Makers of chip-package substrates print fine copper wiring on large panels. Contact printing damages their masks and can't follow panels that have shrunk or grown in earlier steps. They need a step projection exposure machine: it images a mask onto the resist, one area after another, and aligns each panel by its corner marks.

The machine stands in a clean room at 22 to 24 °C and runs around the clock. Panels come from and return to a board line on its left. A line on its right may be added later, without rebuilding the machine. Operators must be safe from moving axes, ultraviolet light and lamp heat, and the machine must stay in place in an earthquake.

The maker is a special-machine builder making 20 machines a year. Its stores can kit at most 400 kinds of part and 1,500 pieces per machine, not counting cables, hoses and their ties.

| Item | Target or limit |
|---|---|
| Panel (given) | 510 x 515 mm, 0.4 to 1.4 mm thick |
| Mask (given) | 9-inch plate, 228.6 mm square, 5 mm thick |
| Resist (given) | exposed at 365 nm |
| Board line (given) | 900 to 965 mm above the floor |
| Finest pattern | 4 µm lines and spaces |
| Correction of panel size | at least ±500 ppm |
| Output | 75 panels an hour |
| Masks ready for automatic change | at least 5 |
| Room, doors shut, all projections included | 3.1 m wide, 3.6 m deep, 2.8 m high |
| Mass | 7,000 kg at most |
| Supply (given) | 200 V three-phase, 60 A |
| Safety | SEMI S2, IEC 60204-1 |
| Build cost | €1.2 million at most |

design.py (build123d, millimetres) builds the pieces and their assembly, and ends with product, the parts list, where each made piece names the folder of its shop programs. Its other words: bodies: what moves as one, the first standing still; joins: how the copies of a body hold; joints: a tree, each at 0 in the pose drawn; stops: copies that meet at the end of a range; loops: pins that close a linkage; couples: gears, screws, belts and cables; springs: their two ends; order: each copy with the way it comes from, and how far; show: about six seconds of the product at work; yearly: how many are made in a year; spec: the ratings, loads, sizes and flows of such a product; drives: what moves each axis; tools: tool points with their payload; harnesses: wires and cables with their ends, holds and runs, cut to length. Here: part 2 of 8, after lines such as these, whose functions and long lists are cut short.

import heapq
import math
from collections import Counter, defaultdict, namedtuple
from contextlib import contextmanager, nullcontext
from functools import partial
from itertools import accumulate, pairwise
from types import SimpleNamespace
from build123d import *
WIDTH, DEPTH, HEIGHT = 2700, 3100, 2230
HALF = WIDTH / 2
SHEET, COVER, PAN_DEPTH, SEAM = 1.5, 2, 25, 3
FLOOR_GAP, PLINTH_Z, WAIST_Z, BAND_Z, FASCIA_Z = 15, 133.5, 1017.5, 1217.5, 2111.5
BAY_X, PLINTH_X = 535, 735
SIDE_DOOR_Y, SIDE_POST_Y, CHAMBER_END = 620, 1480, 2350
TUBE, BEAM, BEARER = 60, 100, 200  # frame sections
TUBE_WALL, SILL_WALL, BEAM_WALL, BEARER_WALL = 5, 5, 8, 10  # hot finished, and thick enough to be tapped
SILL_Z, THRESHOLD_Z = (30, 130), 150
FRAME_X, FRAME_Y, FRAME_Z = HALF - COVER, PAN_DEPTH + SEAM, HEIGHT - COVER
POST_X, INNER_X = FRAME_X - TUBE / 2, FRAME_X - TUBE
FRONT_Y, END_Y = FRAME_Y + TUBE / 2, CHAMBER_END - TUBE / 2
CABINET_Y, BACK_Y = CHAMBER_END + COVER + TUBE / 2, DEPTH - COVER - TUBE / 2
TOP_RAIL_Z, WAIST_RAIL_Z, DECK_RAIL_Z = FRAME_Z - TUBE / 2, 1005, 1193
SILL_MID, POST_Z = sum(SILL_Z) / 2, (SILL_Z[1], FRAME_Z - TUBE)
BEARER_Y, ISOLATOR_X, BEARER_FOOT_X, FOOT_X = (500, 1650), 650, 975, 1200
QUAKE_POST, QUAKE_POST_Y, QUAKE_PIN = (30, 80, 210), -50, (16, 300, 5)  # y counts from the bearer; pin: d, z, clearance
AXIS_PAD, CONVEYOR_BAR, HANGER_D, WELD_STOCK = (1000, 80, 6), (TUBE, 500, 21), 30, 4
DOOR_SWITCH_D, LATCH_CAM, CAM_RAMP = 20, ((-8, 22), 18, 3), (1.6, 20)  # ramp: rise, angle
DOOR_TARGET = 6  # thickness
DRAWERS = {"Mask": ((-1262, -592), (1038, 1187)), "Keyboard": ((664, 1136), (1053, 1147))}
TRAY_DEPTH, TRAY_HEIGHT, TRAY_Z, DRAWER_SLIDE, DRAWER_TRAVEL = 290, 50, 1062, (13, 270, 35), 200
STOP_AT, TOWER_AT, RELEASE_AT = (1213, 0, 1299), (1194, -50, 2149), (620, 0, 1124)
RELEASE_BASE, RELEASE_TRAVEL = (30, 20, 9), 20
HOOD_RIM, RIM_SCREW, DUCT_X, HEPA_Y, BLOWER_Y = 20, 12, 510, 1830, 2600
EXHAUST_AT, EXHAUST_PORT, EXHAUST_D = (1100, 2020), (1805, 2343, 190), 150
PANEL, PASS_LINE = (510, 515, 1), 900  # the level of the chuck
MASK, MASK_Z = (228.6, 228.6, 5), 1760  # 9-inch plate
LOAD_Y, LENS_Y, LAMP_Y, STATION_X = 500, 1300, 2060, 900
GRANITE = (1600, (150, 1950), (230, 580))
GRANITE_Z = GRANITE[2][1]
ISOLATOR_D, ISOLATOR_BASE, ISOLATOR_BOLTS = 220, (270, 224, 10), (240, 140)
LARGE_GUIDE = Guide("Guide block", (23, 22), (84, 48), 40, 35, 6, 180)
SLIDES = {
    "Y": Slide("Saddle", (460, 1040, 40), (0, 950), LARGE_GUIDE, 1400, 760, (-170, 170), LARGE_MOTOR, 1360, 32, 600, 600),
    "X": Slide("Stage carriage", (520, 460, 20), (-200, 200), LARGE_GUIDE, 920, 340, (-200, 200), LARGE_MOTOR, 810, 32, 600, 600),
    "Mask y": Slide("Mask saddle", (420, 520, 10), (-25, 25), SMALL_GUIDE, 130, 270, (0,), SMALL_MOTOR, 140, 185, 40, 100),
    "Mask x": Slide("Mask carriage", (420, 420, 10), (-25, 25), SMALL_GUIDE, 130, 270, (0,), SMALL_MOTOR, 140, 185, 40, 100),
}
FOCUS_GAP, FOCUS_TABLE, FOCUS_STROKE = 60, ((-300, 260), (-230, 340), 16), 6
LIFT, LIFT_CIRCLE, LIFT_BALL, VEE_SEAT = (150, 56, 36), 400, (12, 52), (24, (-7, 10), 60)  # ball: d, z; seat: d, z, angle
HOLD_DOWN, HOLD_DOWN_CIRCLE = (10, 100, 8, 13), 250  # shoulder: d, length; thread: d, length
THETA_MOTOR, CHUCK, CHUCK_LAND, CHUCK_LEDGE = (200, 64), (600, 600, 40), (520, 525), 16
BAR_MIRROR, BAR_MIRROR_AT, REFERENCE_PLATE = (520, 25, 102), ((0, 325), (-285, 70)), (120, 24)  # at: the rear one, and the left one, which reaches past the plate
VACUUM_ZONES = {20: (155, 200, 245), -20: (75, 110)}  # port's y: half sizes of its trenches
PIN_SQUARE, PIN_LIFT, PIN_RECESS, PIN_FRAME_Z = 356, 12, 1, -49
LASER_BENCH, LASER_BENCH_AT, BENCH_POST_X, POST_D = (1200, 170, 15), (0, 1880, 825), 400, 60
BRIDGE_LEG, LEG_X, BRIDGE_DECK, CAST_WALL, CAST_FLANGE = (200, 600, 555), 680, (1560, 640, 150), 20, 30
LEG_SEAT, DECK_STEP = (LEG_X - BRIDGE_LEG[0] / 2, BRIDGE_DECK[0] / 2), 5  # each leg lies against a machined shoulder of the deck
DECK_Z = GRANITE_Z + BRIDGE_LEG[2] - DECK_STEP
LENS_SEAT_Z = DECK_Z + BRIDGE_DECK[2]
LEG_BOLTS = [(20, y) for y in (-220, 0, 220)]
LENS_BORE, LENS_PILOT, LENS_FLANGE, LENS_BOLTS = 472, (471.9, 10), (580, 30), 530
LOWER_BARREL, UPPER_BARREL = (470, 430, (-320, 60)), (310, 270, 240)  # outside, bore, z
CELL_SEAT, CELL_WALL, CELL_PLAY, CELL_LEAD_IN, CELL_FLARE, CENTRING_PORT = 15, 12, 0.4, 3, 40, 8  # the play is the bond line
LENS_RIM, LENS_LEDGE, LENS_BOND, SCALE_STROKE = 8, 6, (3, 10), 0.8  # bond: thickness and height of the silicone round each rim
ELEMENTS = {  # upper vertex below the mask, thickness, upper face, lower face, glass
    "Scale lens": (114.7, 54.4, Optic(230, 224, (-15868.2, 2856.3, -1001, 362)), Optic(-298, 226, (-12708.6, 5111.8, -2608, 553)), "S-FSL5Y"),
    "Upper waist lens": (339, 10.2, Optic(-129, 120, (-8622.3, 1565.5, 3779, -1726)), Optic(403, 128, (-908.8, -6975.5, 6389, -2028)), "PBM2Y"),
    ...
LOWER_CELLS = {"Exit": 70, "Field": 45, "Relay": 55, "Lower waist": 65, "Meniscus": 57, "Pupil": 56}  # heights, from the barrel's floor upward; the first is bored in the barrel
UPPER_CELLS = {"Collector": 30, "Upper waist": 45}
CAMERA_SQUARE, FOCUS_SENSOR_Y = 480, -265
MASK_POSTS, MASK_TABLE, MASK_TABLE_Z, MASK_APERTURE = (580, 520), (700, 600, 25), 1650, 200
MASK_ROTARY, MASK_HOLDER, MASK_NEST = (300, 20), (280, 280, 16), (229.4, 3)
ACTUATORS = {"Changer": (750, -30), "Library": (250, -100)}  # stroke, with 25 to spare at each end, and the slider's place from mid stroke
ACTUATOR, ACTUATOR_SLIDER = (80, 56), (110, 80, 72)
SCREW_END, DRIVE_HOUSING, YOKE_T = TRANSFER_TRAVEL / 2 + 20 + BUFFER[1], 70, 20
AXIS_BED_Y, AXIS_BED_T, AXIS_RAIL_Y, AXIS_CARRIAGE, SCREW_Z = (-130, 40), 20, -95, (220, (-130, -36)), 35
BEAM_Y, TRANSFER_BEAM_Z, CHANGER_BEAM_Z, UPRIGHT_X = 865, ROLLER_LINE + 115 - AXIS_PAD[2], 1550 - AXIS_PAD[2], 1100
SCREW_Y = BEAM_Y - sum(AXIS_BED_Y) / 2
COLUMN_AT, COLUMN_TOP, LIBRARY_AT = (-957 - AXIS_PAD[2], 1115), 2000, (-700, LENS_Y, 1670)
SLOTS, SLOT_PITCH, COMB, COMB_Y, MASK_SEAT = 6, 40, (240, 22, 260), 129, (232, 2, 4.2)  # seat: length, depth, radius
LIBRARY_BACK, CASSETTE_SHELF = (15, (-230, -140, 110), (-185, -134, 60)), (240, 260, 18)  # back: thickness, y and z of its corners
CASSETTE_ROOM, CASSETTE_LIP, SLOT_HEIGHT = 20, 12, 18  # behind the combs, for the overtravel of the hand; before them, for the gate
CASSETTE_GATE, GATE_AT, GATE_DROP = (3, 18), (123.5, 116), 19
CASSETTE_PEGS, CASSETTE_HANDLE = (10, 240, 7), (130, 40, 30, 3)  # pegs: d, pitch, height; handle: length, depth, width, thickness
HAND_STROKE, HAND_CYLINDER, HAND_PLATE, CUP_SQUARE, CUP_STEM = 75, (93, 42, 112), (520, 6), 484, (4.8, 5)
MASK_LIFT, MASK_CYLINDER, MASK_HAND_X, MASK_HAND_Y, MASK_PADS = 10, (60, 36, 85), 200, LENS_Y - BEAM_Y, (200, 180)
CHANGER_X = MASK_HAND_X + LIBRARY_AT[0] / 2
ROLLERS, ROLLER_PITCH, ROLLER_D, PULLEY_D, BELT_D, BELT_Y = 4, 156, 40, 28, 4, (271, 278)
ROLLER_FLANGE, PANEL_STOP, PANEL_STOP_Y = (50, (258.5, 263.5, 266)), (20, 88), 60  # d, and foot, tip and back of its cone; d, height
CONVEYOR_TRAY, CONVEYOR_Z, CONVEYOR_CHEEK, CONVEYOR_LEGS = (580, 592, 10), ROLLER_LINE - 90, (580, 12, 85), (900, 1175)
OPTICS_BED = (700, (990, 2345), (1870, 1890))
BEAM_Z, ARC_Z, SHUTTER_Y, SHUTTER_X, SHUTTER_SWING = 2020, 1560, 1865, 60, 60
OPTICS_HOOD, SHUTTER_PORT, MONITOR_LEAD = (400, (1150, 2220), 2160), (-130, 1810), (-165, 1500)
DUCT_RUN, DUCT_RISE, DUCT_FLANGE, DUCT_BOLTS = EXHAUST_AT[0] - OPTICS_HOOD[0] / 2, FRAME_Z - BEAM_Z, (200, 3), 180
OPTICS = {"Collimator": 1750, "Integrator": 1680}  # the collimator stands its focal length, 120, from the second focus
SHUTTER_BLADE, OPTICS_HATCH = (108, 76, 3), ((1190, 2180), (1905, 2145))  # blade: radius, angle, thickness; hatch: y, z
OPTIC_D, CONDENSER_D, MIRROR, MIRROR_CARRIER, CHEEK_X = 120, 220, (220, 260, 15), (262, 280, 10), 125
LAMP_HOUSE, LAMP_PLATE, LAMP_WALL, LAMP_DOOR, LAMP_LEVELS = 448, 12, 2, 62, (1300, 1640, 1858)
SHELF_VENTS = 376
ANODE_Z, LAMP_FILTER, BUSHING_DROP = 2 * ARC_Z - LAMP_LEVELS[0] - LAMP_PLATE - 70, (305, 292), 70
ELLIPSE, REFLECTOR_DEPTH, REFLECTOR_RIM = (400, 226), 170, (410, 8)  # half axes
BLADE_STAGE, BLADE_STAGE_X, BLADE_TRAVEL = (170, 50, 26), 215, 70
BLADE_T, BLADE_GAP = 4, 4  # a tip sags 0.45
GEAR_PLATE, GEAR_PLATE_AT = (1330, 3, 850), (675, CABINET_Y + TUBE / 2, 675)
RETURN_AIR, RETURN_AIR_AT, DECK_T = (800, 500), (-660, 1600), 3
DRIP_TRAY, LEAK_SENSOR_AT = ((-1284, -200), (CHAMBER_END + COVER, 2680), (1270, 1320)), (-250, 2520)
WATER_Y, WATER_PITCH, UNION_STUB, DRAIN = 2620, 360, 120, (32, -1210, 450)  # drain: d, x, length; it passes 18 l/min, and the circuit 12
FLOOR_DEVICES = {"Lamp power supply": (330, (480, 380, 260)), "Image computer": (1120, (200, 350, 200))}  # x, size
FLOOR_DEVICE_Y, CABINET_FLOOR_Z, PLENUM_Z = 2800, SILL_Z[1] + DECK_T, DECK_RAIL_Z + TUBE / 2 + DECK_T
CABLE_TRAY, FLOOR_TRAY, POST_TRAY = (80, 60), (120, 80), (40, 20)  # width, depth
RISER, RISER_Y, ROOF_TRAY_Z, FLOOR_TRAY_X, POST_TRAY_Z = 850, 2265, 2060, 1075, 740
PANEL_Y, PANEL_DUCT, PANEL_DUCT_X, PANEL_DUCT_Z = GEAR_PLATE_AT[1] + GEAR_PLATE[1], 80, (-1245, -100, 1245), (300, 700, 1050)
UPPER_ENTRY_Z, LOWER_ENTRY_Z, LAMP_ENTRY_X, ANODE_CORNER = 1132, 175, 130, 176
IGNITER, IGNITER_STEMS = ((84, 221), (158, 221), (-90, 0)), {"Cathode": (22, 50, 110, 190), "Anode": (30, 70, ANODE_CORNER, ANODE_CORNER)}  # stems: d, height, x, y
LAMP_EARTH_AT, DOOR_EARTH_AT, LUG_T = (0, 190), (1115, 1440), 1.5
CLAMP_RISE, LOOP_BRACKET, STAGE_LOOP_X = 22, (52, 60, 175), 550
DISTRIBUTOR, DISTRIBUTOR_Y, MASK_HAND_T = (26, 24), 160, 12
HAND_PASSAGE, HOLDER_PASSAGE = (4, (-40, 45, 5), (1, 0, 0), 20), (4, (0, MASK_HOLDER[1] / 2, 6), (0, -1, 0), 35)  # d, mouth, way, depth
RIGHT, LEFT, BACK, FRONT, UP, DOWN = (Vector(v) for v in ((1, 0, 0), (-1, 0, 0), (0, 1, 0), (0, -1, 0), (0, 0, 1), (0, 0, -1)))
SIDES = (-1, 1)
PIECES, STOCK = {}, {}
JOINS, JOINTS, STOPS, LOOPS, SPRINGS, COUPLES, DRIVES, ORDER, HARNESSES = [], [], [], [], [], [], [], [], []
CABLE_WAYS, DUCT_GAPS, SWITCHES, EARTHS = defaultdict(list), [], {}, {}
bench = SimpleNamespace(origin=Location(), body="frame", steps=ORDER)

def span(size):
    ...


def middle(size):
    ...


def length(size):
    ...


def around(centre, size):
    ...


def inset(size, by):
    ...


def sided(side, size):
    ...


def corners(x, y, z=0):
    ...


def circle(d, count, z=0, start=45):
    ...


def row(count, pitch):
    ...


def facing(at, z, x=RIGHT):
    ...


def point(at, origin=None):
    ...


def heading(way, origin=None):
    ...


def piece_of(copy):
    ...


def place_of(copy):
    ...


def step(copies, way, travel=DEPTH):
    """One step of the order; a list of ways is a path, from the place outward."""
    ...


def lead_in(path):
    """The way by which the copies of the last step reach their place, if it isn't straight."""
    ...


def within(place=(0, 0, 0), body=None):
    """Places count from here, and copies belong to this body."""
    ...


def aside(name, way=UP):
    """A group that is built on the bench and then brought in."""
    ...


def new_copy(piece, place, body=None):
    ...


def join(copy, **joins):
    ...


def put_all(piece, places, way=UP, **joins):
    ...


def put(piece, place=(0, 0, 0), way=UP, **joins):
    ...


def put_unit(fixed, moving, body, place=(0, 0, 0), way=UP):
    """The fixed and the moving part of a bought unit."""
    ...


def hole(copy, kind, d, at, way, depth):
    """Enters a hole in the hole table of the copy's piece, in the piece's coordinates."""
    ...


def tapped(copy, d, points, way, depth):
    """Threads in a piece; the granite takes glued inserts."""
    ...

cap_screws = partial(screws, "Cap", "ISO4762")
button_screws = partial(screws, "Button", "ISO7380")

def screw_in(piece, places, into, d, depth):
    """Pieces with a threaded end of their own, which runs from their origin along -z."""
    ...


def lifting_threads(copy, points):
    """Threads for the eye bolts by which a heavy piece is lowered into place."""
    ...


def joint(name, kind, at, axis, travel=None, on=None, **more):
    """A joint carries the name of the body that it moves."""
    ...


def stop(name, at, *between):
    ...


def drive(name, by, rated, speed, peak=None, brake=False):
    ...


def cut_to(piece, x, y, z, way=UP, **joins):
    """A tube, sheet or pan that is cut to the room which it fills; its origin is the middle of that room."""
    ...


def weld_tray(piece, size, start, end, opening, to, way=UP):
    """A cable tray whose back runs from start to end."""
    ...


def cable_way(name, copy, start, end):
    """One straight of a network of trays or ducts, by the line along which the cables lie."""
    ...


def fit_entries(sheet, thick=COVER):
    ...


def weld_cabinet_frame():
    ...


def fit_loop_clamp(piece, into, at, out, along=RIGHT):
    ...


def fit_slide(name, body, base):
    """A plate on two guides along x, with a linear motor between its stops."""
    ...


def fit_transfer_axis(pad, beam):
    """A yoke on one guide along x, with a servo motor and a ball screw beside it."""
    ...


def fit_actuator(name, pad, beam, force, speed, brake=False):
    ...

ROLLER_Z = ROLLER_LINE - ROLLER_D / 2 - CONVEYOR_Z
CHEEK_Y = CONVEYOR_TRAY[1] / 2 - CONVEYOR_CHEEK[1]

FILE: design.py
def fit_conveyor(f, s, name):
    """With the Port blank on, the load hand brings the exposed panel back and the left conveyor reverses it out of the inlet;
    the right one parks a rejected panel against its stop. To dock a line on the right, the blank and that stop are unscrewed."""
    xs, floor = row(ROLLERS, ROLLER_PITCH), CONVEYOR_TRAY[2]
    bodies = [f"{name} roller {k + 1}" for k in range(ROLLERS)]

    def fit_cheek(side):
        with aside(f"{name} cheek {side}", BACK * side), within(facing((0, side * CHEEK_Y, 0), UP, RIGHT * side)):
            cheek = put("Conveyor cheek")
            put_all("Roller bush", [facing((x, 0, ROLLER_Z), BACK) for x in xs], FRONT, press=cheek)
        cap_screws(6, [(x, side * (CHEEK_Y + CONVEYOR_CHEEK[1] / 2), 0) for x in row(2, 2 * ROLLER_PITCH)], UP, tray, cheek, floor)
        return cheek

    with within((s * STATION_X, LOAD_Y, CONVEYOR_Z)):
        with aside(f"{name} conveyor", RIGHT * s):
            tray = put("Conveyor tray")
            screw_in("Panel sensor", [(0, 100, floor)], tray, 12, 8)
            screw_in("Panel stop", [((PANEL[0] + PANEL_STOP[0]) / 2, PANEL_STOP_Y, floor)], tray, 10, floor)
            cheeks, rollers = [fit_cheek(-1)], []
            for x, body in zip(xs, bodies):
                with within(body=body):
                    rollers.append(put("Roller", facing((x, 0, ROLLER_Z), BACK), BACK))
                joint(body, "hinge", (x, 0, ROLLER_Z), BACK)
            cheeks.append(fit_cheek(1))
            for k in range(ROLLERS - 1):
                belt = new_copy("Round belt", facing((xs[k] + ROLLER_PITCH / 2, BELT_Y[k % 2], ROLLER_Z), BACK))
                bench.steps.append({"put": [belt], "in_place": "wound"})
                COUPLES.append({"follows": bodies[k + 1], "drive": bodies[k], "between": [rollers[k + 1], rollers[k]], "belt": belt})
            with within(facing((xs[0], -CONVEYOR_TRAY[1] / 2, ROLLER_Z), FRONT)):
                motor = put_unit("Gear motor case", "Gear motor hub", bodies[0])
                join(motor[1], clamp=rollers[0])
                cap_screws(5, [(x, 0, 6) for x in row(2, 72)], DOWN, motor[0], cheeks[0], 6)
            drive(bodies[0], motor, 1, 720, 2)
        for leg_x in CONVEYOR_LEGS:
            cap_screws(6, [(s * (leg_x - STATION_X), y, floor) for y in row(2, 440)], DOWN, tray, f.bars[s * leg_x], floor)


def fit_transfer(f):
    with within((0, SCREW_Y, TRANSFER_BEAM_Z + BEAM / 2 + AXIS_PAD[2] + AXIS_BED_T)):
        yoke = fit_transfer_axis(f.transfer_pad, f.transfer_beam)
        for s, body in zip(SIDES, ("load hand", "unload hand")):
            with within((s * STATION_X / 2, LOAD_Y - SCREW_Y, LARGE_GUIDE.height), "transfer"):
                under = -HAND_CYLINDER[2] - 12 - HAND_PLATE[1]
                with aside(body, [DOWN * 300, BACK * 2300]):
                    cylinder = put_unit("Hand cylinder", "Hand cylinder rod", body)
                    with within(body=body):
                        plate = put("Hand plate", (0, 0, under), DOWN)
                        cap_screws(5, [(x, 0, under) for x in row(2, 30)], UP, plate, cylinder[1], HAND_PLATE[1])
                        cups = corners(CUP_SQUARE, CUP_SQUARE, under)
                        screw_in("Suction cup", [facing(at, DOWN) for at in cups], plate, 6, 6)
                        screw_in("Vacuum distributor", [(0, DISTRIBUTOR_Y, under + HAND_PLATE[1])], plate, 6, 6)
                cap_screws(6, [(x, 0, YOKE_T) for x in row(2, 28)], DOWN, yoke, cylinder[0], YOKE_T, sunk=7)
                joint(body, "slide", (0, 0, under), UP, (-HAND_STROKE, 0))
                drive(body, cylinder, 180, 200, brake=True)  # the brake is an end lock, which holds the hand at the top only
    fit_loop_clamp("Large loop clamp", f.changer_beam, (0, SCREW_Y - 70, CHANGER_BEAM_Z - BEAM / 2), DOWN)
    lead_in([DOWN * 30, FRONT * 1000])


# ---------------------------------------------------------------- stage, bridge and lens
def plate_top(name):
    return SLIDES[name].guide.height + SLIDES[name].size[2]


def fit_focus(carriage):
    """Three lifts focus and level the table. Springs seat it without play on their balls, in three radial vees, up to 1 g."""
    thick, (shoulder, long, *thread) = FOCUS_TABLE[2], HOLD_DOWN
    seats, studs = [Vector(at) for at in circle(LIFT_CIRCLE, 3, 0, 90)], [Vector(at) for at in circle(HOLD_DOWN_CIRCLE, 3, 0, 90)]
    for k, at in enumerate(seats, 1):
        with within(at):
            lift = put_unit("Focus lift", "Focus lift head", f"lift {k}")
            cap_screws(6, [(x, 0, LIFT[2]) for x in inset(LIFT[0], 10)], DOWN, lift[0], carriage, LIFT[2], sunk=22)
            joint(f"lift {k}", "slide", (0, 0, LIFT[2]), UP, span(FOCUS_STROKE))
            drive(f"lift {k}", lift, 600, 2, brake=True)
    with aside("focus table"), within((0, 0, FOCUS_GAP), "focus"):
        table = put("Focus table")
        put_all("Vee seat", [facing(at, UP, at) for at in seats], DOWN, glue=table)
        for at in studs:
            hole(table, "clear", shoulder + 1, at, UP, thick)
        fit_loop_clamp("Carriage loop clamp", table, (200, FOCUS_TABLE[1][0], thick / 2), FRONT)
        theta = put_unit("Theta motor case", "Theta rotor", "theta", (0, 0, thick))
        cap_screws(8, circle(176, 4), UP, table, theta[0], thick, sunk=9)
        # The mirrors don't turn with the chuck. The scales lead the stage to the lens, and preset the interferometers as their beams return.
        put_all("Bar mirror", [facing((*at, thick), UP, way) for at, way in zip(BAR_MIRROR_AT, (RIGHT, BACK))], glue=table)  # elastic glue
    for spring, at in zip(put_all("Table spring", [at + UP * (FOCUS_GAP + thick) for at in studs]), studs):
        SPRINGS.append({"copy": spring, "from": ["focus", point(at + UP * (FOCUS_GAP + thick))], "to": [bench.body, point(at + UP * long)]})
    screw_in("Spring bolt", studs, carriage, *thread)
    first, *others = (at + UP * LIFT_BALL[1] for at in seats)
    joint("focus", "ball", first, UP, on="lift 1")
    LOOPS.extend({"between": ["focus", f"lift {k}"], "type": "ball", "at": point(at), "axis": heading(UP)} for k, at in enumerate(others, 2))
    joint("theta", "hinge", (0, 0, FOCUS_GAP + thick), UP, (-2, 2), on="focus")
    drive("theta", theta, 20, 30, 60)
    return theta[1]


def fit_chuck(rotor):
    top = CHUCK[2]
    with aside("chuck"):
        chuck, cylinders = put("Chuck"), []
        for y in span(PIN_SQUARE):
            with within(facing((0, y, 0), DOWN)):
                cylinders.append(put_unit("Pin cylinder", "Pin cylinder rod", "lift pins"))
                cap_screws(4, corners(26, 26, 30)[::3], DOWN, cylinders[-1][0], chuck, 30, sunk=15)
        with within((0, 0, PIN_FRAME_Z), "lift pins"):
            with aside("lift pins", DOWN):
                pin_frame = put("Pin frame")
                screw_in("Lift pin", corners(PIN_SQUARE, PIN_SQUARE, 5), pin_frame, 4, 5)
            for (_, rod), y in zip(cylinders, span(PIN_SQUARE)):
                cap_screws(4, [(0, y, 0)], UP, pin_frame, rod, 5)
        screw_in("Vacuum fitting", [facing((CHUCK[0] / 2, y, CHUCK_LEDGE / 2), RIGHT, UP) for y in VACUUM_ZONES], chuck, 6, 5)
        ledge = CHUCK[0] / 2 - 15
        # After a mask change the stage scans the plate's slits through the images of the mask's two marks, and the mask axes null the error.
        # Each camera then reads the marks beside the slits, which ties it to the image.
        put("Reference plate", (0, ledge, CHUCK_LEDGE), glue=chuck)
        lifting_threads(chuck, corners(CHUCK_LAND[0] - 40, CHUCK[1] - 40, CHUCK_LEDGE))
    cap_screws(6, circle(120, 3, top, 90), DOWN, chuck, rotor, top, sunk=top - 13)
    with within(body="panel"):
        panel = put("Panel", (0, 0, top))
    joint("panel", "slide", (0, 0, top), UP, (0, HAND_STROKE / 2), loose=True)
    stop("panel", 0, panel, chuck)
    joint("lift pins", "slide", (0, 0, top), UP, (0, PIN_LIFT))
    drive("lift pins", cylinders[0], 75, 50)


def fit_interferometers(granite, leg):
    _, y, z = LASER_BENCH_AT
    posts = screw_in("Bench post", [(x, y, GRANITE_Z) for x in span(2 * BENCH_POST_X)], granite, 16, 20)
    with within((0, y, z + LASER_BENCH[2])):
        plate = put("Laser bench", (0, 0, -LASER_BENCH[2]))
        for post, x in zip(posts, span(2 * BENCH_POST_X)):
            cap_screws(8, [(x, 0, 0)], DOWN, plate, post, LASER_BENCH[2], sunk=9)
        for piece, at, pitch in (("Laser head", (340, 28, 0), 380), ("Beam splitter", (0, 28, 0), 66), ("Beam splitter", (-533, 28, 0), 66), ("Interferometer", (0, -45, 0), 66)):
            with within(at):
                cap_screws(5, [(x, 0, 8) for x in row(2, pitch)], DOWN, put(piece), plate, 8)
    for beam_y in (LENS_Y, LENS_Y - CAMERA_SQUARE / 2):  # one X beam through the lens, one through the front cameras; they hand over while both are on the mirror
        with within(facing((BRIDGE_LEG[0] / 2 - LEG_X, beam_y, PASS_LINE - 13), RIGHT, UP)):
            cap_screws(5, [(x, 0, 8) for x in row(2, 66)], DOWN, put("Interferometer", way=RIGHT), leg, 8)


def sag(face, share=1):
    """How far a lens's face lies below its vertex, at this share of its diameter."""
    r = share * face.d / 2
    return face.radius * (1 - math.sqrt(1 - (r / face.radius) ** 2)) + sum(term / 1000 * share ** (2 * k) for k, term in enumerate(face.terms, 2))


def element_size(element):
    """Its diameter, and the level on which its rim lies in the machine."""
    below_mask, thick, upper, lower, _ = ELEMENTS[element]
    return max(upper.d, lower.d) + 2 * LENS_RIM, round(MASK_Z - below_mask - thick - sag(lower), 3)


def stack_cells(barrel, size, cells, level):
    """Each cell is lapped to height, lowered on three eye bolts and centred by micrometer rods through three of its six ports.
    While they hold it, epoxy is injected through the other three and sets; then the rods' ports are filled too."""
    outside, bore, _ = size
    (first, high), *others = cells.items()
    put(f"{first} lens", (0, 0, element_size(f"{first} lens")[1]), glue=barrel)  # centred on a turntable; it sets the axis for the rest
    level += high
    for name, high in others:
        d, seat = element_size(f"{name} lens")
        STOCK[f"{name} cell"] = bore, high, d, seat - level
        with aside(f"{name.lower()} cell"):
            cell = put(f"{name} cell", (0, 0, level))
            tapped(cell, 5, circle(bore - CELL_WALL, 3, level + high), DOWN, 13)
            put(f"{name} lens", (0, 0, seat), glue=cell)
        join(cell, glue=barrel)
        port_z = level + high / 2
        across = LENS_FLANGE[0] if 0 < port_z - LENS_SEAT_Z < LENS_FLANGE[1] else outside
        for at, inward in zip(circle(across, 6, port_z, 0), circle(2, 6, 0, 180)):
            hole(barrel, "clear", CENTRING_PORT, at, inward, (across - bore) / 2 + 1)
        level += high


def fit_lens(deck):
    (low, top), lid = LOWER_BARREL[2], UPPER_BARREL[2]
    with aside("projection lens"):
        lower = put("Lower barrel")
        lifting_threads(lower, circle(LENS_BOLTS, 3, LENS_FLANGE[1], 30))
        with within(DOWN * LENS_SEAT_Z):
            stack_cells(lower, LOWER_BARREL, LOWER_CELLS, LENS_SEAT_Z + low + CELL_SEAT)
        upper = put("Upper barrel", (0, 0, top))
        cap_screws(6, circle(middle(LOWER_BARREL[:2]), 3, top + CELL_SEAT, 90), DOWN, upper, lower, CELL_SEAT)
        with within(DOWN * LENS_SEAT_Z):
            stack_cells(upper, UPPER_BARREL, UPPER_CELLS, LENS_SEAT_Z + top + CELL_SEAT)
        with within((0, 0, top + lid)):  # 0.1 of the first element's stroke changes the scale by 185 ppm; the lifts take up 0.3 of focus
            shifter = put_unit("Lens shifter", "Lens shifter ring", "scale")
            cap_screws(5, circle(middle(UPPER_BARREL[:2]), 3, 36), DOWN, shifter[0], upper, 36, sunk=28)
            joint("scale", "slide", (0, 0, 0), UP, span(SCALE_STROKE))
            drive("scale", shifter, 150, 2)
        with within(body="scale"):
            put("Scale lens", (0, 0, element_size("Scale lens")[1] - LENS_SEAT_Z), glue=shifter[1])
    cap_screws(12, circle(LENS_BOLTS, 3, LENS_FLANGE[1], 90), DOWN, lower, deck, LENS_FLANGE[1])


def fit_mask_stage(deck):
    with within((0, LENS_Y, LENS_SEAT_Z)):
        posts = screw_in("Mask post", corners(*MASK_POSTS), deck, 16, 25)
    with within((0, LENS_Y, MASK_TABLE_Z + MASK_TABLE[2])):
        table = put("Mask table", (0, 0, -MASK_TABLE[2]))
        for post, at in zip(posts, corners(*MASK_POSTS)):
            cap_screws(12, [at], DOWN, table, post, MASK_TABLE[2], sunk=13)
        with within(Rot(0, 0, 90)):
            saddle = fit_slide("Mask y", "mask y", table)
        with within((0, 0, plate_top("Mask y")), "mask y"):
            carriage = fit_slide("Mask x", "mask x", saddle)
            with within((0, 0, plate_top("Mask x")), "mask x"):
                rotary = put_unit("Mask rotary case", "Mask rotor", "mask theta")
                cap_screws(5, circle(MASK_ROTARY[0] - 18, 3, 16, 0), DOWN, rotary[0], carriage, 16, sunk=6)
                joint("mask theta", "hinge", (0, 0, 0), UP, (-2, 2))
                drive("mask theta", rotary, 3, 10, 9)
                with within((0, 0, MASK_ROTARY[1]), "mask theta"):
                    holder, thick = put("Mask holder"), MASK_HOLDER[2]
                    cap_screws(4, circle(236, 4, thick), DOWN, holder, rotary[1], thick, sunk=8)
                    screw_in("Vacuum fitting", [facing(HOLDER_PASSAGE[1], BACK)], holder, 6, 5)
                    put("Mask", (0, 0, thick - MASK_NEST[1]), rests=holder)


def fit_core(f):
    isolators = []
    for bearer, y in zip(f.bearers, BEARER_Y):
        for x in span(2 * ISOLATOR_X):
            with within((x, y, SILL_Z[1])):
                isolators.append(put("Air isolator", way=[UP * 5, BACK * 2500]))
                cap_screws(10, corners(*ISOLATOR_BOLTS, ISOLATOR_BASE[2])[::3], DOWN, isolators[-1], bearer, ISOLATOR_BASE[2], bite=10)
    with aside("core", [UP * 20, BACK * 2400]):  # on jacking skates, over two rails that are laid on the sills between the isolators
        granite = put("Granite base", (0, middle(GRANITE[1]), GRANITE_Z), rests=isolators)
        with within((0, LOAD_Y, GRANITE_Z)):
            with within(Rot(0, 0, 90)):
                saddle = fit_slide("Y", "stage y", granite)
            fit_loop_clamp("Large loop clamp", granite, (STAGE_LOOP_X, middle(SLIDES["Y"].travel) - 100, 0), UP, BACK)
            with within((0, 0, plate_top("Y")), "stage y"):
                carriage, (deep, wide, thick) = fit_slide("X", "stage x", saddle), SLIDES["Y"].size
                lifting_threads(saddle, [(x, 0, 0) for x in inset(wide, 30)])
                fit_loop_clamp("Carriage loop clamp", saddle, (200, -deep / 2, 12 - thick), FRONT)
                with within((wide / 2, -100, 4 - thick)):
                    cap_screws(5, [(3, y, 16) for y in row(2, 36)], LEFT, put("Loop bracket", way=RIGHT), saddle, 3)
                with within((0, 0, plate_top("X")), "stage x"):
                    rotor = fit_focus(carriage)
        with within((0, LOAD_Y, PASS_LINE - CHUCK[2]), "theta"):
            fit_chuck(rotor)
        legs = []
        for s in SIDES:
            with within(facing((s * LEG_X, LENS_Y, GRANITE_Z), UP, RIGHT * s)):
                legs.append(put("Bridge leg"))
                cap_screws(16, [(*at, CAST_FLANGE) for at in LEG_BOLTS], DOWN, legs[-1], granite, CAST_FLANGE)
        fit_interferometers(granite, legs[0])
        with within((0, LENS_Y, DECK_Z)):
            with aside("bridge deck"):
                deck = put("Bridge deck")
                for x, y, _ in corners(CAMERA_SQUARE, CAMERA_SQUARE):
                    with within(facing((x, y, 0), DOWN)):
                        cap_screws(5, [(u, 0, 8) for u in row(2, 66)], DOWN, put("Alignment camera"), deck, 8)
                screw_in("Focus sensor", [facing((0, FOCUS_SENSOR_Y, 0), DOWN)], deck, 12, 15)
            for s, leg in zip(SIDES, legs):
                cap_screws(16, [(s * (LEG_X + x), y, DECK_STEP + CAST_FLANGE) for x, y in LEG_BOLTS], DOWN, deck, leg, CAST_FLANGE)
        with within((0, LENS_Y, LENS_SEAT_Z)):
            fit_lens(deck)
        fit_mask_stage(deck)
    d, z, clear = QUAKE_PIN
    for post in f.quake_posts:  # each screw stands clear in a hole of the stone, and catches it in an earthquake; longer ones lock it for transport
        x, y, _ = place_of(post).position
        inward = LEFT * math.copysign(1, x)
        cap_screws(d, [Vector(x, y, z) - inward * QUAKE_POST[0] / 2], inward, [], post, 0)
        hole(granite, "clear", d + 2 * clear, Vector(0, y, z) - inward * GRANITE[0] / 2, inward, 25)


# ---------------------------------------------------------------- mask changer and library
def slot_floors():
    return [MASK_Z - LIBRARY_AT[2] - k * SLOT_PITCH for k in range(SLOTS)]


def fit_library(f):
    """Masks are loaded into the cassette on a clean bench. The operator sets it on the lift's pegs through the left door;
    the changer takes them out to the right, and its vacuum switch tells a full slot. It is carried level by the handle on its lid.
    Its gate stands on bench or shelf with a notch before each slot; as the cassette is lifted, the gate drops and bars them all."""
    with within(facing((COLUMN_AT[0] + BEAM / 2 + AXIS_PAD[2], COLUMN_AT[1], LIBRARY_AT[2] - ACTUATORS["Library"][1]), RIGHT, UP)):
        carriage = fit_actuator("Library", f.library_pad, f.column, 340, 100, brake=True)
    with within(LIBRARY_AT, "library"):
        face, thick, top = -COMB[0] / 2, LIBRARY_BACK[0], COMB[2] / 2 + COVER
        with aside("cassette lift"):
            back, shelf = put("Library back", (face, 0, 0)), put("Cassette shelf", (0, 0, -top - CASSETTE_SHELF[2]), RIGHT)
            cap_screws(6, [(face - thick, y, -top - CASSETTE_SHELF[2] / 2) for y in row(2, 170)], RIGHT, back, shelf, thick)
        cap_screws(6, [(face, COLUMN_AT[1] - LENS_Y + y, z) for y, z, _ in corners(60, 80)], LEFT, back, carriage, thick, sunk=7)
        with aside("mask cassette", [UP * 10, LEFT * 800]):
            floor, combs, (peg, pitch, high) = put("Cassette shell", rests=shelf), [], CASSETTE_PEGS
            lid = put("Cassette shell", facing((0, 0, 0), DOWN), weld=floor)
            put("Cassette handle", (face - CASSETTE_ROOM, 0, 0), LEFT, weld=[floor, lid])
            put("Cassette handle", facing((-CASSETTE_ROOM / 2, 0, top), BACK, DOWN), weld=lid)
            for s in SIDES:
                combs.append(put("Library comb", facing((0, s * COMB_Y, 0), UP, RIGHT * s), RIGHT))
                cap_screws(4, [(x, s * (COMB_Y - 7), top) for x in row(2, 180)], DOWN, lid, combs[-1], COVER, bite=10)
                for copy in (floor, combs[-1]):
                    hole(copy, "clear", peg, (0, s * pitch / 2, -top), UP, high + 1)
            put("Mask", (0, 0, slot_floors()[1]), [UP * 5, RIGHT * 300], rests=combs)
            put("Cassette gate", GATE_AT, rests=shelf)


def fit_changer(f):
    _, drawn = ACTUATORS["Changer"]
    with within((CHANGER_X, BEAM_Y, CHANGER_BEAM_Z + BEAM / 2 + AXIS_PAD[2])):
        carriage = fit_actuator("Changer", f.changer_pad, f.changer_beam, 170, 400)
        with within((drawn, 0, ACTUATOR_SLIDER[2]), "changer"):
            cylinder = put_unit("Mask cylinder", "Mask cylinder rod", "mask hand")
            cap_screws(5, [(0, y, 8) for y in row(2, 52)], DOWN, cylinder[0], carriage, 8)
            joint("mask hand", "slide", (0, 0, 0), UP, (-MASK_LIFT, 0))
            drive("mask hand", cylinder, 100, 50)
            with within((0, 0, MASK_CYLINDER[2] + MASK_LIFT + 12), "mask hand"):
                with aside("mask hand", [UP * 5, FRONT * 1500]):
                    hand = put("Mask hand")
                    screw_in("Mask pad", [facing((x - MASK_HAND_X, y + MASK_HAND_Y, 0), DOWN) for x, y, _ in corners(*MASK_PADS)], hand, 5, 5)
                    put("Mask hand lid", (0, 0, MASK_HAND_T), glue=hand)
                    screw_in("Vacuum fitting", [facing(HAND_PASSAGE[1], LEFT, UP)], hand, 6, 5)
                cap_screws(5, [(0, y, MASK_HAND_T) for y in row(2, 22)], DOWN, hand, cylinder[1], MASK_HAND_T, sunk=6)
            fit_loop_clamp("Changer loop clamp", carriage, (20, -ACTUATOR_SLIDER[1] / 2, -7.5), FRONT)
        fit_loop_clamp("Changer loop clamp", f.changer_beam, (20, -BEAM / 2, 20 - BEAM), FRONT)


# ---------------------------------------------------------------- illuminator
def fit_mirror(bed, piece, y, way):
    with within(facing((0, y, BEAM_Z), UP, way)):
        cheeks, under = put_all("Mirror cheek", [(x, 0, 0) for x in span(2 * CHEEK_X)]), OPTICS_BED[2][0] - BEAM_Z
        for cheek, x in zip(cheeks, span(2 * CHEEK_X)):
            cap_screws(5, [(x, v, under) for v in row(2, 120)], UP, bed, cheek, length(OPTICS_BED[2]), sunk=12)
        with within(Rot(45, 0, 0)):
            with aside(piece.lower()):
                carrier = put("Heat sink" if piece == "Cold mirror" else "Mirror carrier", (0, 0, MIRROR[2]))
                if piece == "Cold mirror":
                    put(piece, way=RIGHT)  # it lies free on the sink's two lips, between the cheeks, with air behind it
                else:
                    put(piece, way=DOWN, glue=carrier)  # silicone, which lets glass and metal grow apart
                    screw_in("Dose monitor", [(0, 0, MIRROR[2] + MIRROR_CARRIER[2])], carrier, 12, 9)
            for cheek, x in zip(cheeks, span(2 * CHEEK_X)):
                cap_screws(5, [(x, v, MIRROR[2] + MIRROR_CARRIER[2]) for v in row(2, 180)], DOWN, carrier, cheek, MIRROR_CARRIER[2])


def fit_shutters(bed):
    wall = put("Shutter wall", (0, SHUTTER_Y, BEAM_Z))
    cap_screws(6, [(x, SHUTTER_Y - 7.5, OPTICS_BED[2][0]) for x in row(2, 140)], UP, bed, wall, length(OPTICS_BED[2]), sunk=7)
    motors = []
    for s, unit in zip(SIDES, (("Shutter motor", "Shutter shaft", "shutter"), ("Shutter solenoid", "Solenoid shaft", "safety shutter"))):
        with within(facing((s * SHUTTER_X, SHUTTER_Y, BEAM_Z), FRONT)):
            motors.append(put_unit(*unit, way=[DOWN * 40, BACK * 200]))
            cap_screws(3, corners(31, 31, 15)[::3], DOWN, wall, motors[-1][0], 15, sunk=9)
    for motor, (body, s, hub, turn) in zip(motors, (("shutter", -1, 16, 0), ("safety shutter", 1, 26, 180 - SHUTTER_SWING))):
        with within(facing((s * SHUTTER_X, SHUTTER_Y, BEAM_Z), FRONT)):
            with within(Pos(0, 0, hub) * Rot(0, 0, turn), body):
                blade = put("Shutter blade")
                hole(blade, "tap", 3, (-8, 0, 4.5), RIGHT, 8)
                put("Set screw", facing((-7, 0, 4.5), LEFT, UP), LEFT)
            joint(body, "hinge", (0, 0, hub), UP, (0, SHUTTER_SWING))
            drive(body, motor, *((0.3, 1500, 0.4) if s < 0 else (0.1, 1500)))


def fit_blades(bed):
    high, drawn = BLADE_STAGE[2], BLADE_TRAVEL / 2
    for name, turn, shim in (("right blade", 0, 0), ("left blade", 180, BLADE_T + BLADE_GAP)):
        with within(Pos(0, LENS_Y, OPTICS_BED[2][0]) * Rot(0, 0, turn) * Pos(BLADE_STAGE_X, 0, 0)):
            first = put_unit("Blade stage", "Blade slider", f"{name} x", way=DOWN)
            cap_screws(4, [(0, y, -16) for y in row(2, 36)], UP, first[0], bed, 16, sunk=5)
            joint(f"{name} x", "slide", (drawn, 0, -high), LEFT, (0, BLADE_TRAVEL))
            with within(Pos(drawn, 0, -high) * Rot(0, 0, 90), f"{name} x"):
                second = put_unit("Blade stage", "Blade slider", f"{name} y", way=DOWN)
                cap_screws(4, [(0, y, -16) for y in row(2, 36)], UP, second[0], first[1], 16, sunk=5)
                joint(f"{name} y", "slide", (drawn, 0, -high), LEFT, (0, BLADE_TRAVEL))
            with within((drawn, drawn, -2 * high - shim), f"{name} y"):
                layers = [put("Blade shim", way=DOWN)] if shim else []
                layers.append(put("Masking blade", way=DOWN))
                fasten = cap_screws if shim else button_screws
                fasten(4, [(0, y, -BLADE_T) for y in row(2, 36)], UP, layers, second[1], BLADE_T + shim)
            drive(f"{name} x", first, 20, 100)
            drive(f"{name} y", second, 20, 100)


def fit_lamp_house(bed):
    low, mid, top = LAMP_LEVELS
    lid = put("Lamp house lid", (0, 0, top), DOWN)
    cap_screws(6, corners(380, 380, top), UP, lid, bed, LAMP_PLATE)
    with aside("reflector", DOWN), within((0, 0, mid + LAMP_PLATE)):
        shelf = put("Reflector shelf", (0, 0, -LAMP_PLATE))
        put("Reflector", rests=shelf)
        clamp = put("Reflector ring")
        cap_screws(4, circle(REFLECTOR_RIM[0] + 16, 3, REFLECTOR_RIM[1] + 4), DOWN, clamp, shelf, REFLECTOR_RIM[1] + 4)
        bushing, = screw_in("Anode bushing", [(ANODE_CORNER, ANODE_CORNER, 0)], shelf, 22, LAMP_PLATE)
    with aside("lamp", DOWN), within((0, 0, low + LAMP_PLATE)):
        floor = put("Lamp house floor", (0, 0, -LAMP_PLATE))
        button_screws(5, [(x, 0, 0) for x in row(2, 284)], DOWN, floor, put("Lamp air filter", (0, 0, -LAMP_PLATE), DOWN), LAMP_PLATE)
        for d, _, x, y in IGNITER_STEMS.values():
            hole(floor, "clear", d + 1, (x, y, 0), DOWN, LAMP_PLATE)
        button_screws(5, grid((140, 208), [210]), DOWN, floor, put("Igniter", (0, 0, -LAMP_PLATE), DOWN), LAMP_PLATE)
        EARTHS["lamp house"], = button_screws(5, [(*LAMP_EARTH_AT, -LAMP_PLATE - LUG_T)], UP, [], floor, LUG_T)
        screw_in("Airflow switch", [facing((-80, SHELF_VENTS / 2, -LAMP_PLATE), DOWN)], floor, 12, 10)
        fit_door_switch("Lamp house door", floor, facing((LAMP_HOUSE / 2 - DOOR_TARGET - DOOR_SWITCH_D / 2, 110, -LAMP_PLATE), DOWN))
        adjuster = put("Lamp adjuster")
        cap_screws(5, [(x, 0, 8) for x in row(2, 96)], DOWN, adjuster, floor, 8)
        screw_in("Lamp cathode", [(0, 0, 70)], adjuster, 14, 15)
        bench.steps[-1]["put"] += [new_copy(part, (0, 0, 70)) for part in ("Lamp bulb", "Lamp anode")]
    braid = put("Anode braid", facing((0, 0, ANODE_Z), UP, RIGHT + BACK), [UP * 10, RIGHT * 600])  # nothing insulated lies in the light
    for terminal, u in (("Lamp anode-1", 0), (bushing, ANODE_CORNER)):
        cap_screws(8, [(u, u, ANODE_Z + 2)], DOWN, braid, terminal, 2)
    wall = put("Lamp house wall", (0, 0, low), LEFT)
    with aside("lamp house door", RIGHT):
        door = put("Lamp house door", (0, 0, low))
        fit_door_target("Lamp house door", door, RIGHT)
    for out, sheet, hung in ((FRONT, wall, row(2, 300)), (BACK, wall, row(2, 300)), (LEFT, wall, []), (RIGHT, door, [0])):
        with within(facing(out * LAMP_HOUSE / 2, UP, out)):
            for plate, z, ys in ((lid, top, hung), (shelf, mid, [0] * (sheet == wall)), (floor, low, [0])):
                if ys:
                    button_screws(5, [(LAMP_WALL, y, z + LAMP_PLATE / 2) for y in ys], LEFT, sheet, plate, LAMP_WALL)
    with within(facing((-LAMP_HOUSE / 2, -150, mid + LAMP_PLATE / 2), LEFT, UP)):
        hole(wall, "clear", 11, (0, 0, 0), UP, LAMP_WALL)
        screw_in("Lamp thermostat", [(0, 0, 0)], shelf, 5, 6)

def fit_illuminator(f):
    under, top = OPTICS_BED[2]
    with aside("illuminator", BACK):
        bed = put("Optics bed", (0, LENS_Y, under))
        lifting_threads(bed, [(u, v, top) for u, v in grid(inset(OPTICS_BED[0], 40), inset(OPTICS_BED[1], 130))])
        put("Condenser", (0, LENS_Y, top - 10), glue=bed)
        fit_shutters(bed)
        for name, y in OPTICS.items():
            with aside(name.lower()), within(facing((0, y, BEAM_Z), FRONT)):
                mount = put("Optic mount")
                put(name, glue=mount)
                if name == "Integrator":
                    put("Band filter", (0, 0, -10), DOWN, glue=mount)
            cap_screws(6, [(x, y, under) for x in row(2, 120)], UP, bed, mount, top - under, sunk=7)
        fit_mirror(bed, "Folding mirror", LENS_Y, RIGHT)
        fit_mirror(bed, "Cold mirror", LAMP_Y, LEFT)
        x, y, hood_top = OPTICS_HOOD
        with aside("optics hood"):
            hood = cut_to("Optics hood", x, y, (top, hood_top))
            nut_ring = put("Duct flange", facing((x / 2 - SHEET, EXHAUST_AT[1], BEAM_Z), LEFT, DOWN), [LEFT * 30, DOWN * 300], glue=hood)
            hatch = cut_to("Optics hatch", (-x / 2 - SHEET, -x / 2), *OPTICS_HATCH, LEFT)  # shutters, filter, mirrors and monitor are serviced through it
            button_screws(3, [(-x / 2 - SHEET, u, v) for u, v in grid(inset(OPTICS_HATCH[0], 200), inset(OPTICS_HATCH[1], 7))], RIGHT, hatch, hood, SHEET)
        button_screws(4, [(u, v, top + SHEET) for u, v in grid(inset(x, -RIM_SCREW), inset(y, 150))], DOWN, hood, bed, SHEET)
        with within((0, LAMP_Y, 0)):
            fit_lamp_house(bed)
        fit_blades(bed)
    for at, hanger in f.hangers.items():
        cap_screws(10, [(*at, under)], UP, bed, hanger, top - under)
    with within(facing((x / 2, EXHAUST_AT[1], BEAM_Z), RIGHT, UP)):
        with aside("exhaust duct", [UP * 10, RIGHT * 400]):
            duct = put("Exhaust duct", weld=(flange := put("Duct flange")))
            with within(facing((DUCT_RISE, 0, DUCT_RUN), LEFT, DOWN)):
                put("Duct flange", way=DOWN, weld=put("Exhaust riser", way=DOWN, weld=duct))
        button_screws(4, circle(DUCT_BOLTS, 3, DUCT_FLANGE[1], 0), DOWN, [flange, hood], nut_ring, DUCT_FLANGE[1] + SHEET, bite=3)
        for screw, side in zip(bench.steps.pop()["put"], (BACK, BACK, FRONT)):
            step([screw], [UP * 250, side * 100, LEFT * 300, UP * 1200])


# ---------------------------------------------------------------- rear cabinet
WALL_DEVICES = {  # width, height, depth
    "Main breaker": (75, 130, 68), "Line filter": (85, 170, 90), "Air service unit": (110, 130, 70), "Valve manifold": (280, 80, 60),
    "Servo drive": (170, 150, 160), "Small axis driver": (340, 150, 110),
}
RAIL_DEVICES = {
    "Branch breakers": (342, 85, 70), "Contactor": (80, 90, 100), "Power supply": (85, 124, 125), "Terminal strip": (264, 60, 56),
    "Earth block": (110, 60, 56), "Fuse strip": (240, 70, 60), "Safety relay": (135, 100, 115), "Controller": (300, 90, 90), "End clamp": (10, 46, 40),
}
GEAR = {  # screwed devices with their x, the rail's middle, and what is clipped on it from left to right
    "Power plate": ([("Main breaker", -1130), ("Line filter", -980), ("Air service unit", -640), ("Valve manifold", -330)],
                    -675, ["Earth block", "Contactor", "Contactor", "Branch breakers", "Terminal strip", "Power supply"]),
    "Control plate": ([("Small axis driver", 290), ("Servo drive", 640), ("Servo drive", 860)], 520, ["Fuse strip", "Controller", "Safety relay"]),
}
GEAR_RAIL, WALL_ROW_Z, RAIL_ROW_Z = 1010, middle(PANEL_DUCT_Z[:2]), middle(PANEL_DUCT_Z[1:])
BOARD, BOARD_X, BOARD_HOLES, BOARD_PILLAR = (160, 100, 1.6), 1115, (150, 90), 12
BOARD_PLUGS = {  # x on the board, edge, nets
    "J1": (50, -1, ("+24V", "0V")),
    "J2": (48, 1, ("DOOR_A0", "DOOR_A5", "DOOR_B0", "DOOR_B5")),
    "J3": (16, 1, ("DOOR_A5", "DOOR_A12", "DOOR_B5", "DOOR_B12")),
    "J4": (-16, -1, ("GUARD_A1", "GUARD_A2", "GUARD_B1", "GUARD_B2")),
    "J5": (-50, -1, ("SHUTTER_24V", "0V")),
    "J6": (18, -1, ("RED_ON", "GREEN_ON", "BUZZER_ON", "SHUTTER_24V")),
    "J7": (-16, 1, ("SIGNAL_24V", "RED", "GREEN")),
    "J8": (-48, 1, ("SIGNAL_24V", "BUZZER")),
}


def on_panel(x, z):
    return facing((x, PANEL_Y, z), BACK, LEFT)


def fit_gear_plate(c, s, name):
    x, _, z = GEAR_PLATE_AT
    screwed, rail_x, clipped = GEAR[name]
    with aside(name.lower(), [BACK * 100, RIGHT * s * 1400]):
        plate = put(name, on_panel(s * x, z))
        for piece, u in screwed:
            with within(on_panel(u, WALL_ROW_Z)):
                button_screws(4, [(0, w, 3) for w in row(2, WALL_DEVICES[piece][1] + 12)], DOWN, put(piece), plate, 3, bite=3)
        with within(on_panel(rail_x, RAIL_ROW_Z)):
            rail, clipped = put("Device rail"), ["End clamp", *clipped, "End clamp"]
            button_screws(4, [(u, 0, 1) for u in row(3, GEAR_RAIL / 2 - 15)], DOWN, rail, plate, 1, bite=3)
            edges = [0, *accumulate(RAIL_DEVICES[piece][0] for piece in clipped)]
            for piece, place in zip(clipped, pairwise(edges)):
                at = RIGHT * (edges[-1] / 2 - middle(place))
                put(piece, at, **({"way": at.normalized(), "clamp": rail} if piece == "End clamp" else {"snap": rail}))
        if name == "Control plate":
            with within(on_panel(BOARD_X, RAIL_ROW_Z)):
                pillars = screw_in("Board pillar", corners(*BOARD_HOLES), plate, 3, 3)
                board = put("Interlock board", (0, 0, BOARD_PILLAR))
                for pillar, at in zip(pillars, corners(*BOARD_HOLES, BOARD_PILLAR + BOARD[2])):
                    button_screws(3, [at], DOWN, board, pillar, BOARD[2])
    for post, u in zip((0, s), inset(around(x, GEAR_PLATE[0]), 9)):
        button_screws(5, [(s * u, PANEL_Y, v) for v in around(z, GEAR_PLATE[2] - 240)], FRONT, plate, c.post[post, CABINET_Y], GEAR_PLATE[1], bite=TUBE_WALL)
    return plate


def fit_panel_duct(plates):
    duct, y = put("Wiring duct", (0, PANEL_Y, 0), [BACK * 200, RIGHT * WIDTH]), PANEL_Y + PANEL_DUCT / 2
    for s, plate in zip(SIDES, plates):
        button_screws(4, [(s * x, PANEL_Y + 2, z) for x, z in zip((300, 1100), PANEL_DUCT_Z[::2])], FRONT, duct, plate, 2, bite=3)
    for z in PANEL_DUCT_Z:
        cable_way("panel", duct, (PANEL_DUCT_X[0] - 30, y, z), (PANEL_DUCT_X[-1] + 30, y, z))
    for x in PANEL_DUCT_X:
        for low, high in pairwise(PANEL_DUCT_Z):
            cable_way("panel", duct, (x, y, low), (x, y, high))


def fit_partitions(c):
    partitions = {}
    for s, name in zip(SIDES, ("Return partition", "Plain partition")):
        seats = [(c.post[0, CABINET_Y], grid([s * 15], (650, 1700)))]
        partitions[s] = fit_cover(name, FRONT, -CHAMBER_END - COVER, sided(s, (0.5, FRAME_X)), (SILL_Z[0], FRAME_Z), seats)
    x, y, z = LAMP_ENTRY_X, CHAMBER_END, LOWER_ENTRY_Z + 90
    tray = weld_tray("Riser tray", CABLE_TRAY, (x, y, z), (x, y, z + RISER), FRONT, partitions[1], FRONT)
    cable_way("lamp", tray, (x, y - 45, LOWER_ENTRY_Z - 20), (x, y - 45, z + RISER))
    for partition in partitions.values():
        fit_entries(partition)
    return partitions


def fit_drip_tray(partition):
    """A channel with its ends welded tight. It lies under the coil and every joint of the water lines, and drains through the back."""
    (x, y, z), (d, drain_x, _) = DRIP_TRAY, DRAIN
    with aside("drip tray", BACK):
        tray, at = cut_to("Drip tray", x, y, z, weld=partition), (drain_x, y[1], z[0] + d / 2 + 3 * SHEET)
        for s, u in zip(SIDES, x):
            cut_to("Tray end", (u, u + s * SHEET), y, z, RIGHT * s, weld=tray)
        hole(tray, "clear", d - 2 * SHEET, at, FRONT, SHEET)
        put("Drain pipe", facing(at, BACK), BACK, weld=tray)
        put("Leak sensor", (*LEAK_SENSOR_AT, z[0] + SHEET), glue=tray)


def fit_cabinet(f):
    with aside("cabinet", BACK):
        c = weld_cabinet_frame()
        x, y, z = -TUBE / 2, CABINET_Y + 55, PLENUM_Z + 60
        tray = weld_tray("Riser tray", CABLE_TRAY, (x, y, z), (x, y, z + RISER), LEFT, c.post[0, CABINET_Y], [LEFT * 100, BACK * 800])
        cable_way("plenum", tray, (x - 34, y, z + 60), (x - 34, y, z + RISER))
        put("Earth stud", facing((-700, CABINET_Y, SILL_Z[1]), UP), FRONT, weld=c.cross[CABINET_Y])
        partitions = fit_partitions(c)
        fit_drip_tray(partitions[-1])
        with within(facing((RETURN_AIR_AT[0], CHAMBER_END + COVER, RETURN_AIR_AT[1]), BACK, LEFT)):
            coil = put("Air coil")
            button_screws(5, corners(RETURN_AIR[0] + 24, RETURN_AIR[1] + 24, -COVER), UP, partitions[-1], coil, COVER)
        fit_panel_duct([fit_gear_plate(c, s, name) for s, name in zip(SIDES, GEAR)])
        fit_entries(c.plenum_floor, DECK_T)
        for piece, (x, size) in FLOOR_DEVICES.items():
            with within((x, FLOOR_DEVICE_Y, CABINET_FLOOR_Z)):
                button_screws(5, [(u, 0, 3) for u in row(2, size[0] + 20)], DOWN, put(piece, way=[UP * 5, RIGHT * 1700]), c.floor, 3, bite=3)
    for s in SIDES:
        points = [(s * POST_X, CHAMBER_END - TUBE, z) for z in (400, 2040)]
        cap_screws(6, points, BACK, [f.post[s, END_Y], partitions[s]], c.post[s, CABINET_Y], TUBE + COVER, sunk=TUBE - TUBE_WALL, bite=6)
    return c


# ---------------------------------------------------------------- front
def fit_bosses(panel, seats):
    return [(put("Panel boss", facing((x, SHEET, z), BACK), BACK, weld=panel), x, z, tube) for x, z, tube in seats]


def screw_bosses(bosses):
    """Fixed front panels are screwed to the front wall of a tube, through an access hole in its back wall."""
    for boss, x, z, tube in bosses:
        cap_screws(6, [(x, FRAME_Y + TUBE, z)], FRONT, tube, boss, TUBE, sunk=TUBE - (SILL_WALL if z == SILL_MID else TUBE_WALL))
        if piece_of(tube) == "Door post" and z < BAND_Z:
            lead_in([BACK * 110, LEFT * math.copysign(150, x), FRONT * 400])


def bay(side):
    return sided(side, (BAY_X + SEAM / 2, HALF))


def fit_plinths(f):
    z = (FLOOR_GAP, PLINTH_Z - SEAM / 2)
    for name, x in (("Left plinth", (-HALF, -PLINTH_X - 0.5)), ("Middle plinth", 2 * PLINTH_X - 1), ("Right plinth", (PLINTH_X + 0.5, HALF))):
        with aside(name.lower(), FRONT):
            plinth = cut_to(name, x, (0, PAN_DEPTH), z)
            bosses = fit_bosses(plinth, [(at, SILL_MID, f.front_sill) for at in inset(x, 130)])
        screw_bosses(bosses)


def fit_fascias(f):
    for s, name in zip(SIDES, ("Left fascia", "Right fascia")):
        with aside(name.lower(), FRONT):
            fascia = cut_to(name, bay(s), (0, PAN_DEPTH), (FASCIA_Z + SEAM / 2, HEIGHT))
            bosses = fit_bosses(fascia, [(x, TOP_RAIL_Z, f.roof_rail[FRONT_Y]) for x in inset(bay(s), 110)])
            x, _, z = TOWER_AT
            seats = [(s * x + dx, z - 16) for dx in row(2, 44)]
            if s > 0:
                bracket = put("Tower bracket", TOWER_AT, FRONT)
                button_screws(4, [(u, SHEET, v) for u, v in seats], FRONT, fascia, bracket, SHEET)
                screw_in("Tower body", [TOWER_AT], bracket, 22, 10)
                bench.steps[-1]["put"] += [new_copy(part, TOWER_AT) for part in ("Tower green lens", "Tower red lens", "Tower cap")]
            else:
                blank = cut_to("Tower blank", around(-x, 62), (-SHEET, 0), around(z - 16, 32), FRONT)
                button_screws(3, [(u, -SHEET, v) for u, v in seats], BACK, blank, fascia, SHEET)
        screw_bosses(bosses)


def fit_drawer_release(band):
    """Slid to the right, it lies over the keyboard drawer's front and holds it shut."""
    with within(RELEASE_AT):
        base, slider = put_unit("Drawer release base", "Drawer release", "drawer release", way=FRONT)
        button_screws(4, [(x, SHEET, 0) for x in around(RELEASE_TRAVEL / 2, 16)], FRONT, band, base, SHEET, bite=4)
        joint("drawer release", "slide", (0, 0, 0), RIGHT, (0, RELEASE_TRAVEL), holds_by=[base, slider])


def fit_bands(f):
    thick, long, _ = DRAWER_SLIDE
    for s, (name, (x, z)) in zip(SIDES, DRAWERS.items()):
        body, slide_y, slide_z = name.lower() + " drawer", 15 + long / 2, TRAY_Z + TRAY_HEIGHT / 2
        screw_ys = around(slide_y, 200)
        with aside(name.lower() + " band", FRONT):
            band = cut_to(f"{name} band", bay(s), (0, PAN_DEPTH), inset((WAIST_Z, BAND_Z), SEAM / 2))
            level = middle((WAIST_Z, BAND_Z))
            bosses = fit_bosses(band, [(s * (BAY_X + 16), level, f.door_post[s]), (s * POST_X, level, f.post[s, FRONT_Y])])
            wide, deep, walls = inset(x, -SHEET), (SHEET, TRAY_DEPTH + 5), list(zip(x, (RIGHT, LEFT)))
            housing = cut_to(f"{name} housing", wide, deep, (z[0] - SHEET, z[1]), BACK, weld=band)
            cut_to(f"{name} housing lid", wide, deep, (z[1], z[1] + SHEET), BACK, weld=[band, housing])
            with aside(body, FRONT), within(body=body):
                front = cut_to(f"{name} drawer front", inset(x, 2.5), (0, COVER), inset(z, 2.5))
                tray = cut_to(f"{name} tray", inset(x, thick), (COVER, TRAY_DEPTH), (TRAY_Z, TRAY_Z + TRAY_HEIGHT), BACK, weld=front)
                if s < 0:
                    put("Drawer lip", (middle(x) - 20, 0, z[1]), FRONT, weld=front)
                slides = []
                for wall, inward in walls:
                    runner, slide = put_unit("Drawer runner", "Drawer slide", "frame", facing((wall, slide_y, slide_z), inward, BACK), -inward)
                    button_screws(4, [(wall + (thick + SHEET) * inward.X, y, slide_z) for y in screw_ys], -inward, tray, runner, SHEET, bite=4)
                    slides.append(slide)
                if s > 0:
                    put("Keyboard", (middle(x), 100, TRAY_Z + SHEET), rests=tray)
            for slide, (wall, inward) in zip(slides, walls):
                button_screws(4, [(wall - SHEET * inward.X, y, slide_z) for y in screw_ys], inward, housing, slide, SHEET, bite=4)
            if s > 0:
                fit_drawer_release(band)
        screw_bosses(bosses)
        joint(body, "slide", (middle(x), 0, slide_z), FRONT, (0, DRAWER_TRAVEL), holds_by=[slide, runner])


def fit_window(door, x, z):
    """The pane laps the opening by 30 from inside, on structural glazing tape that also seals it."""
    put("Window pane", facing((x, SHEET, z), BACK), BACK, glue=door)


def fit_door_switch(name, tube, place):
    """With the target on the door, the switch is its stop, magnetic catch and interlock."""
    SWITCHES[name], = screw_in("Door switch", [place], tube, 6, 6)
    return SWITCHES[name]
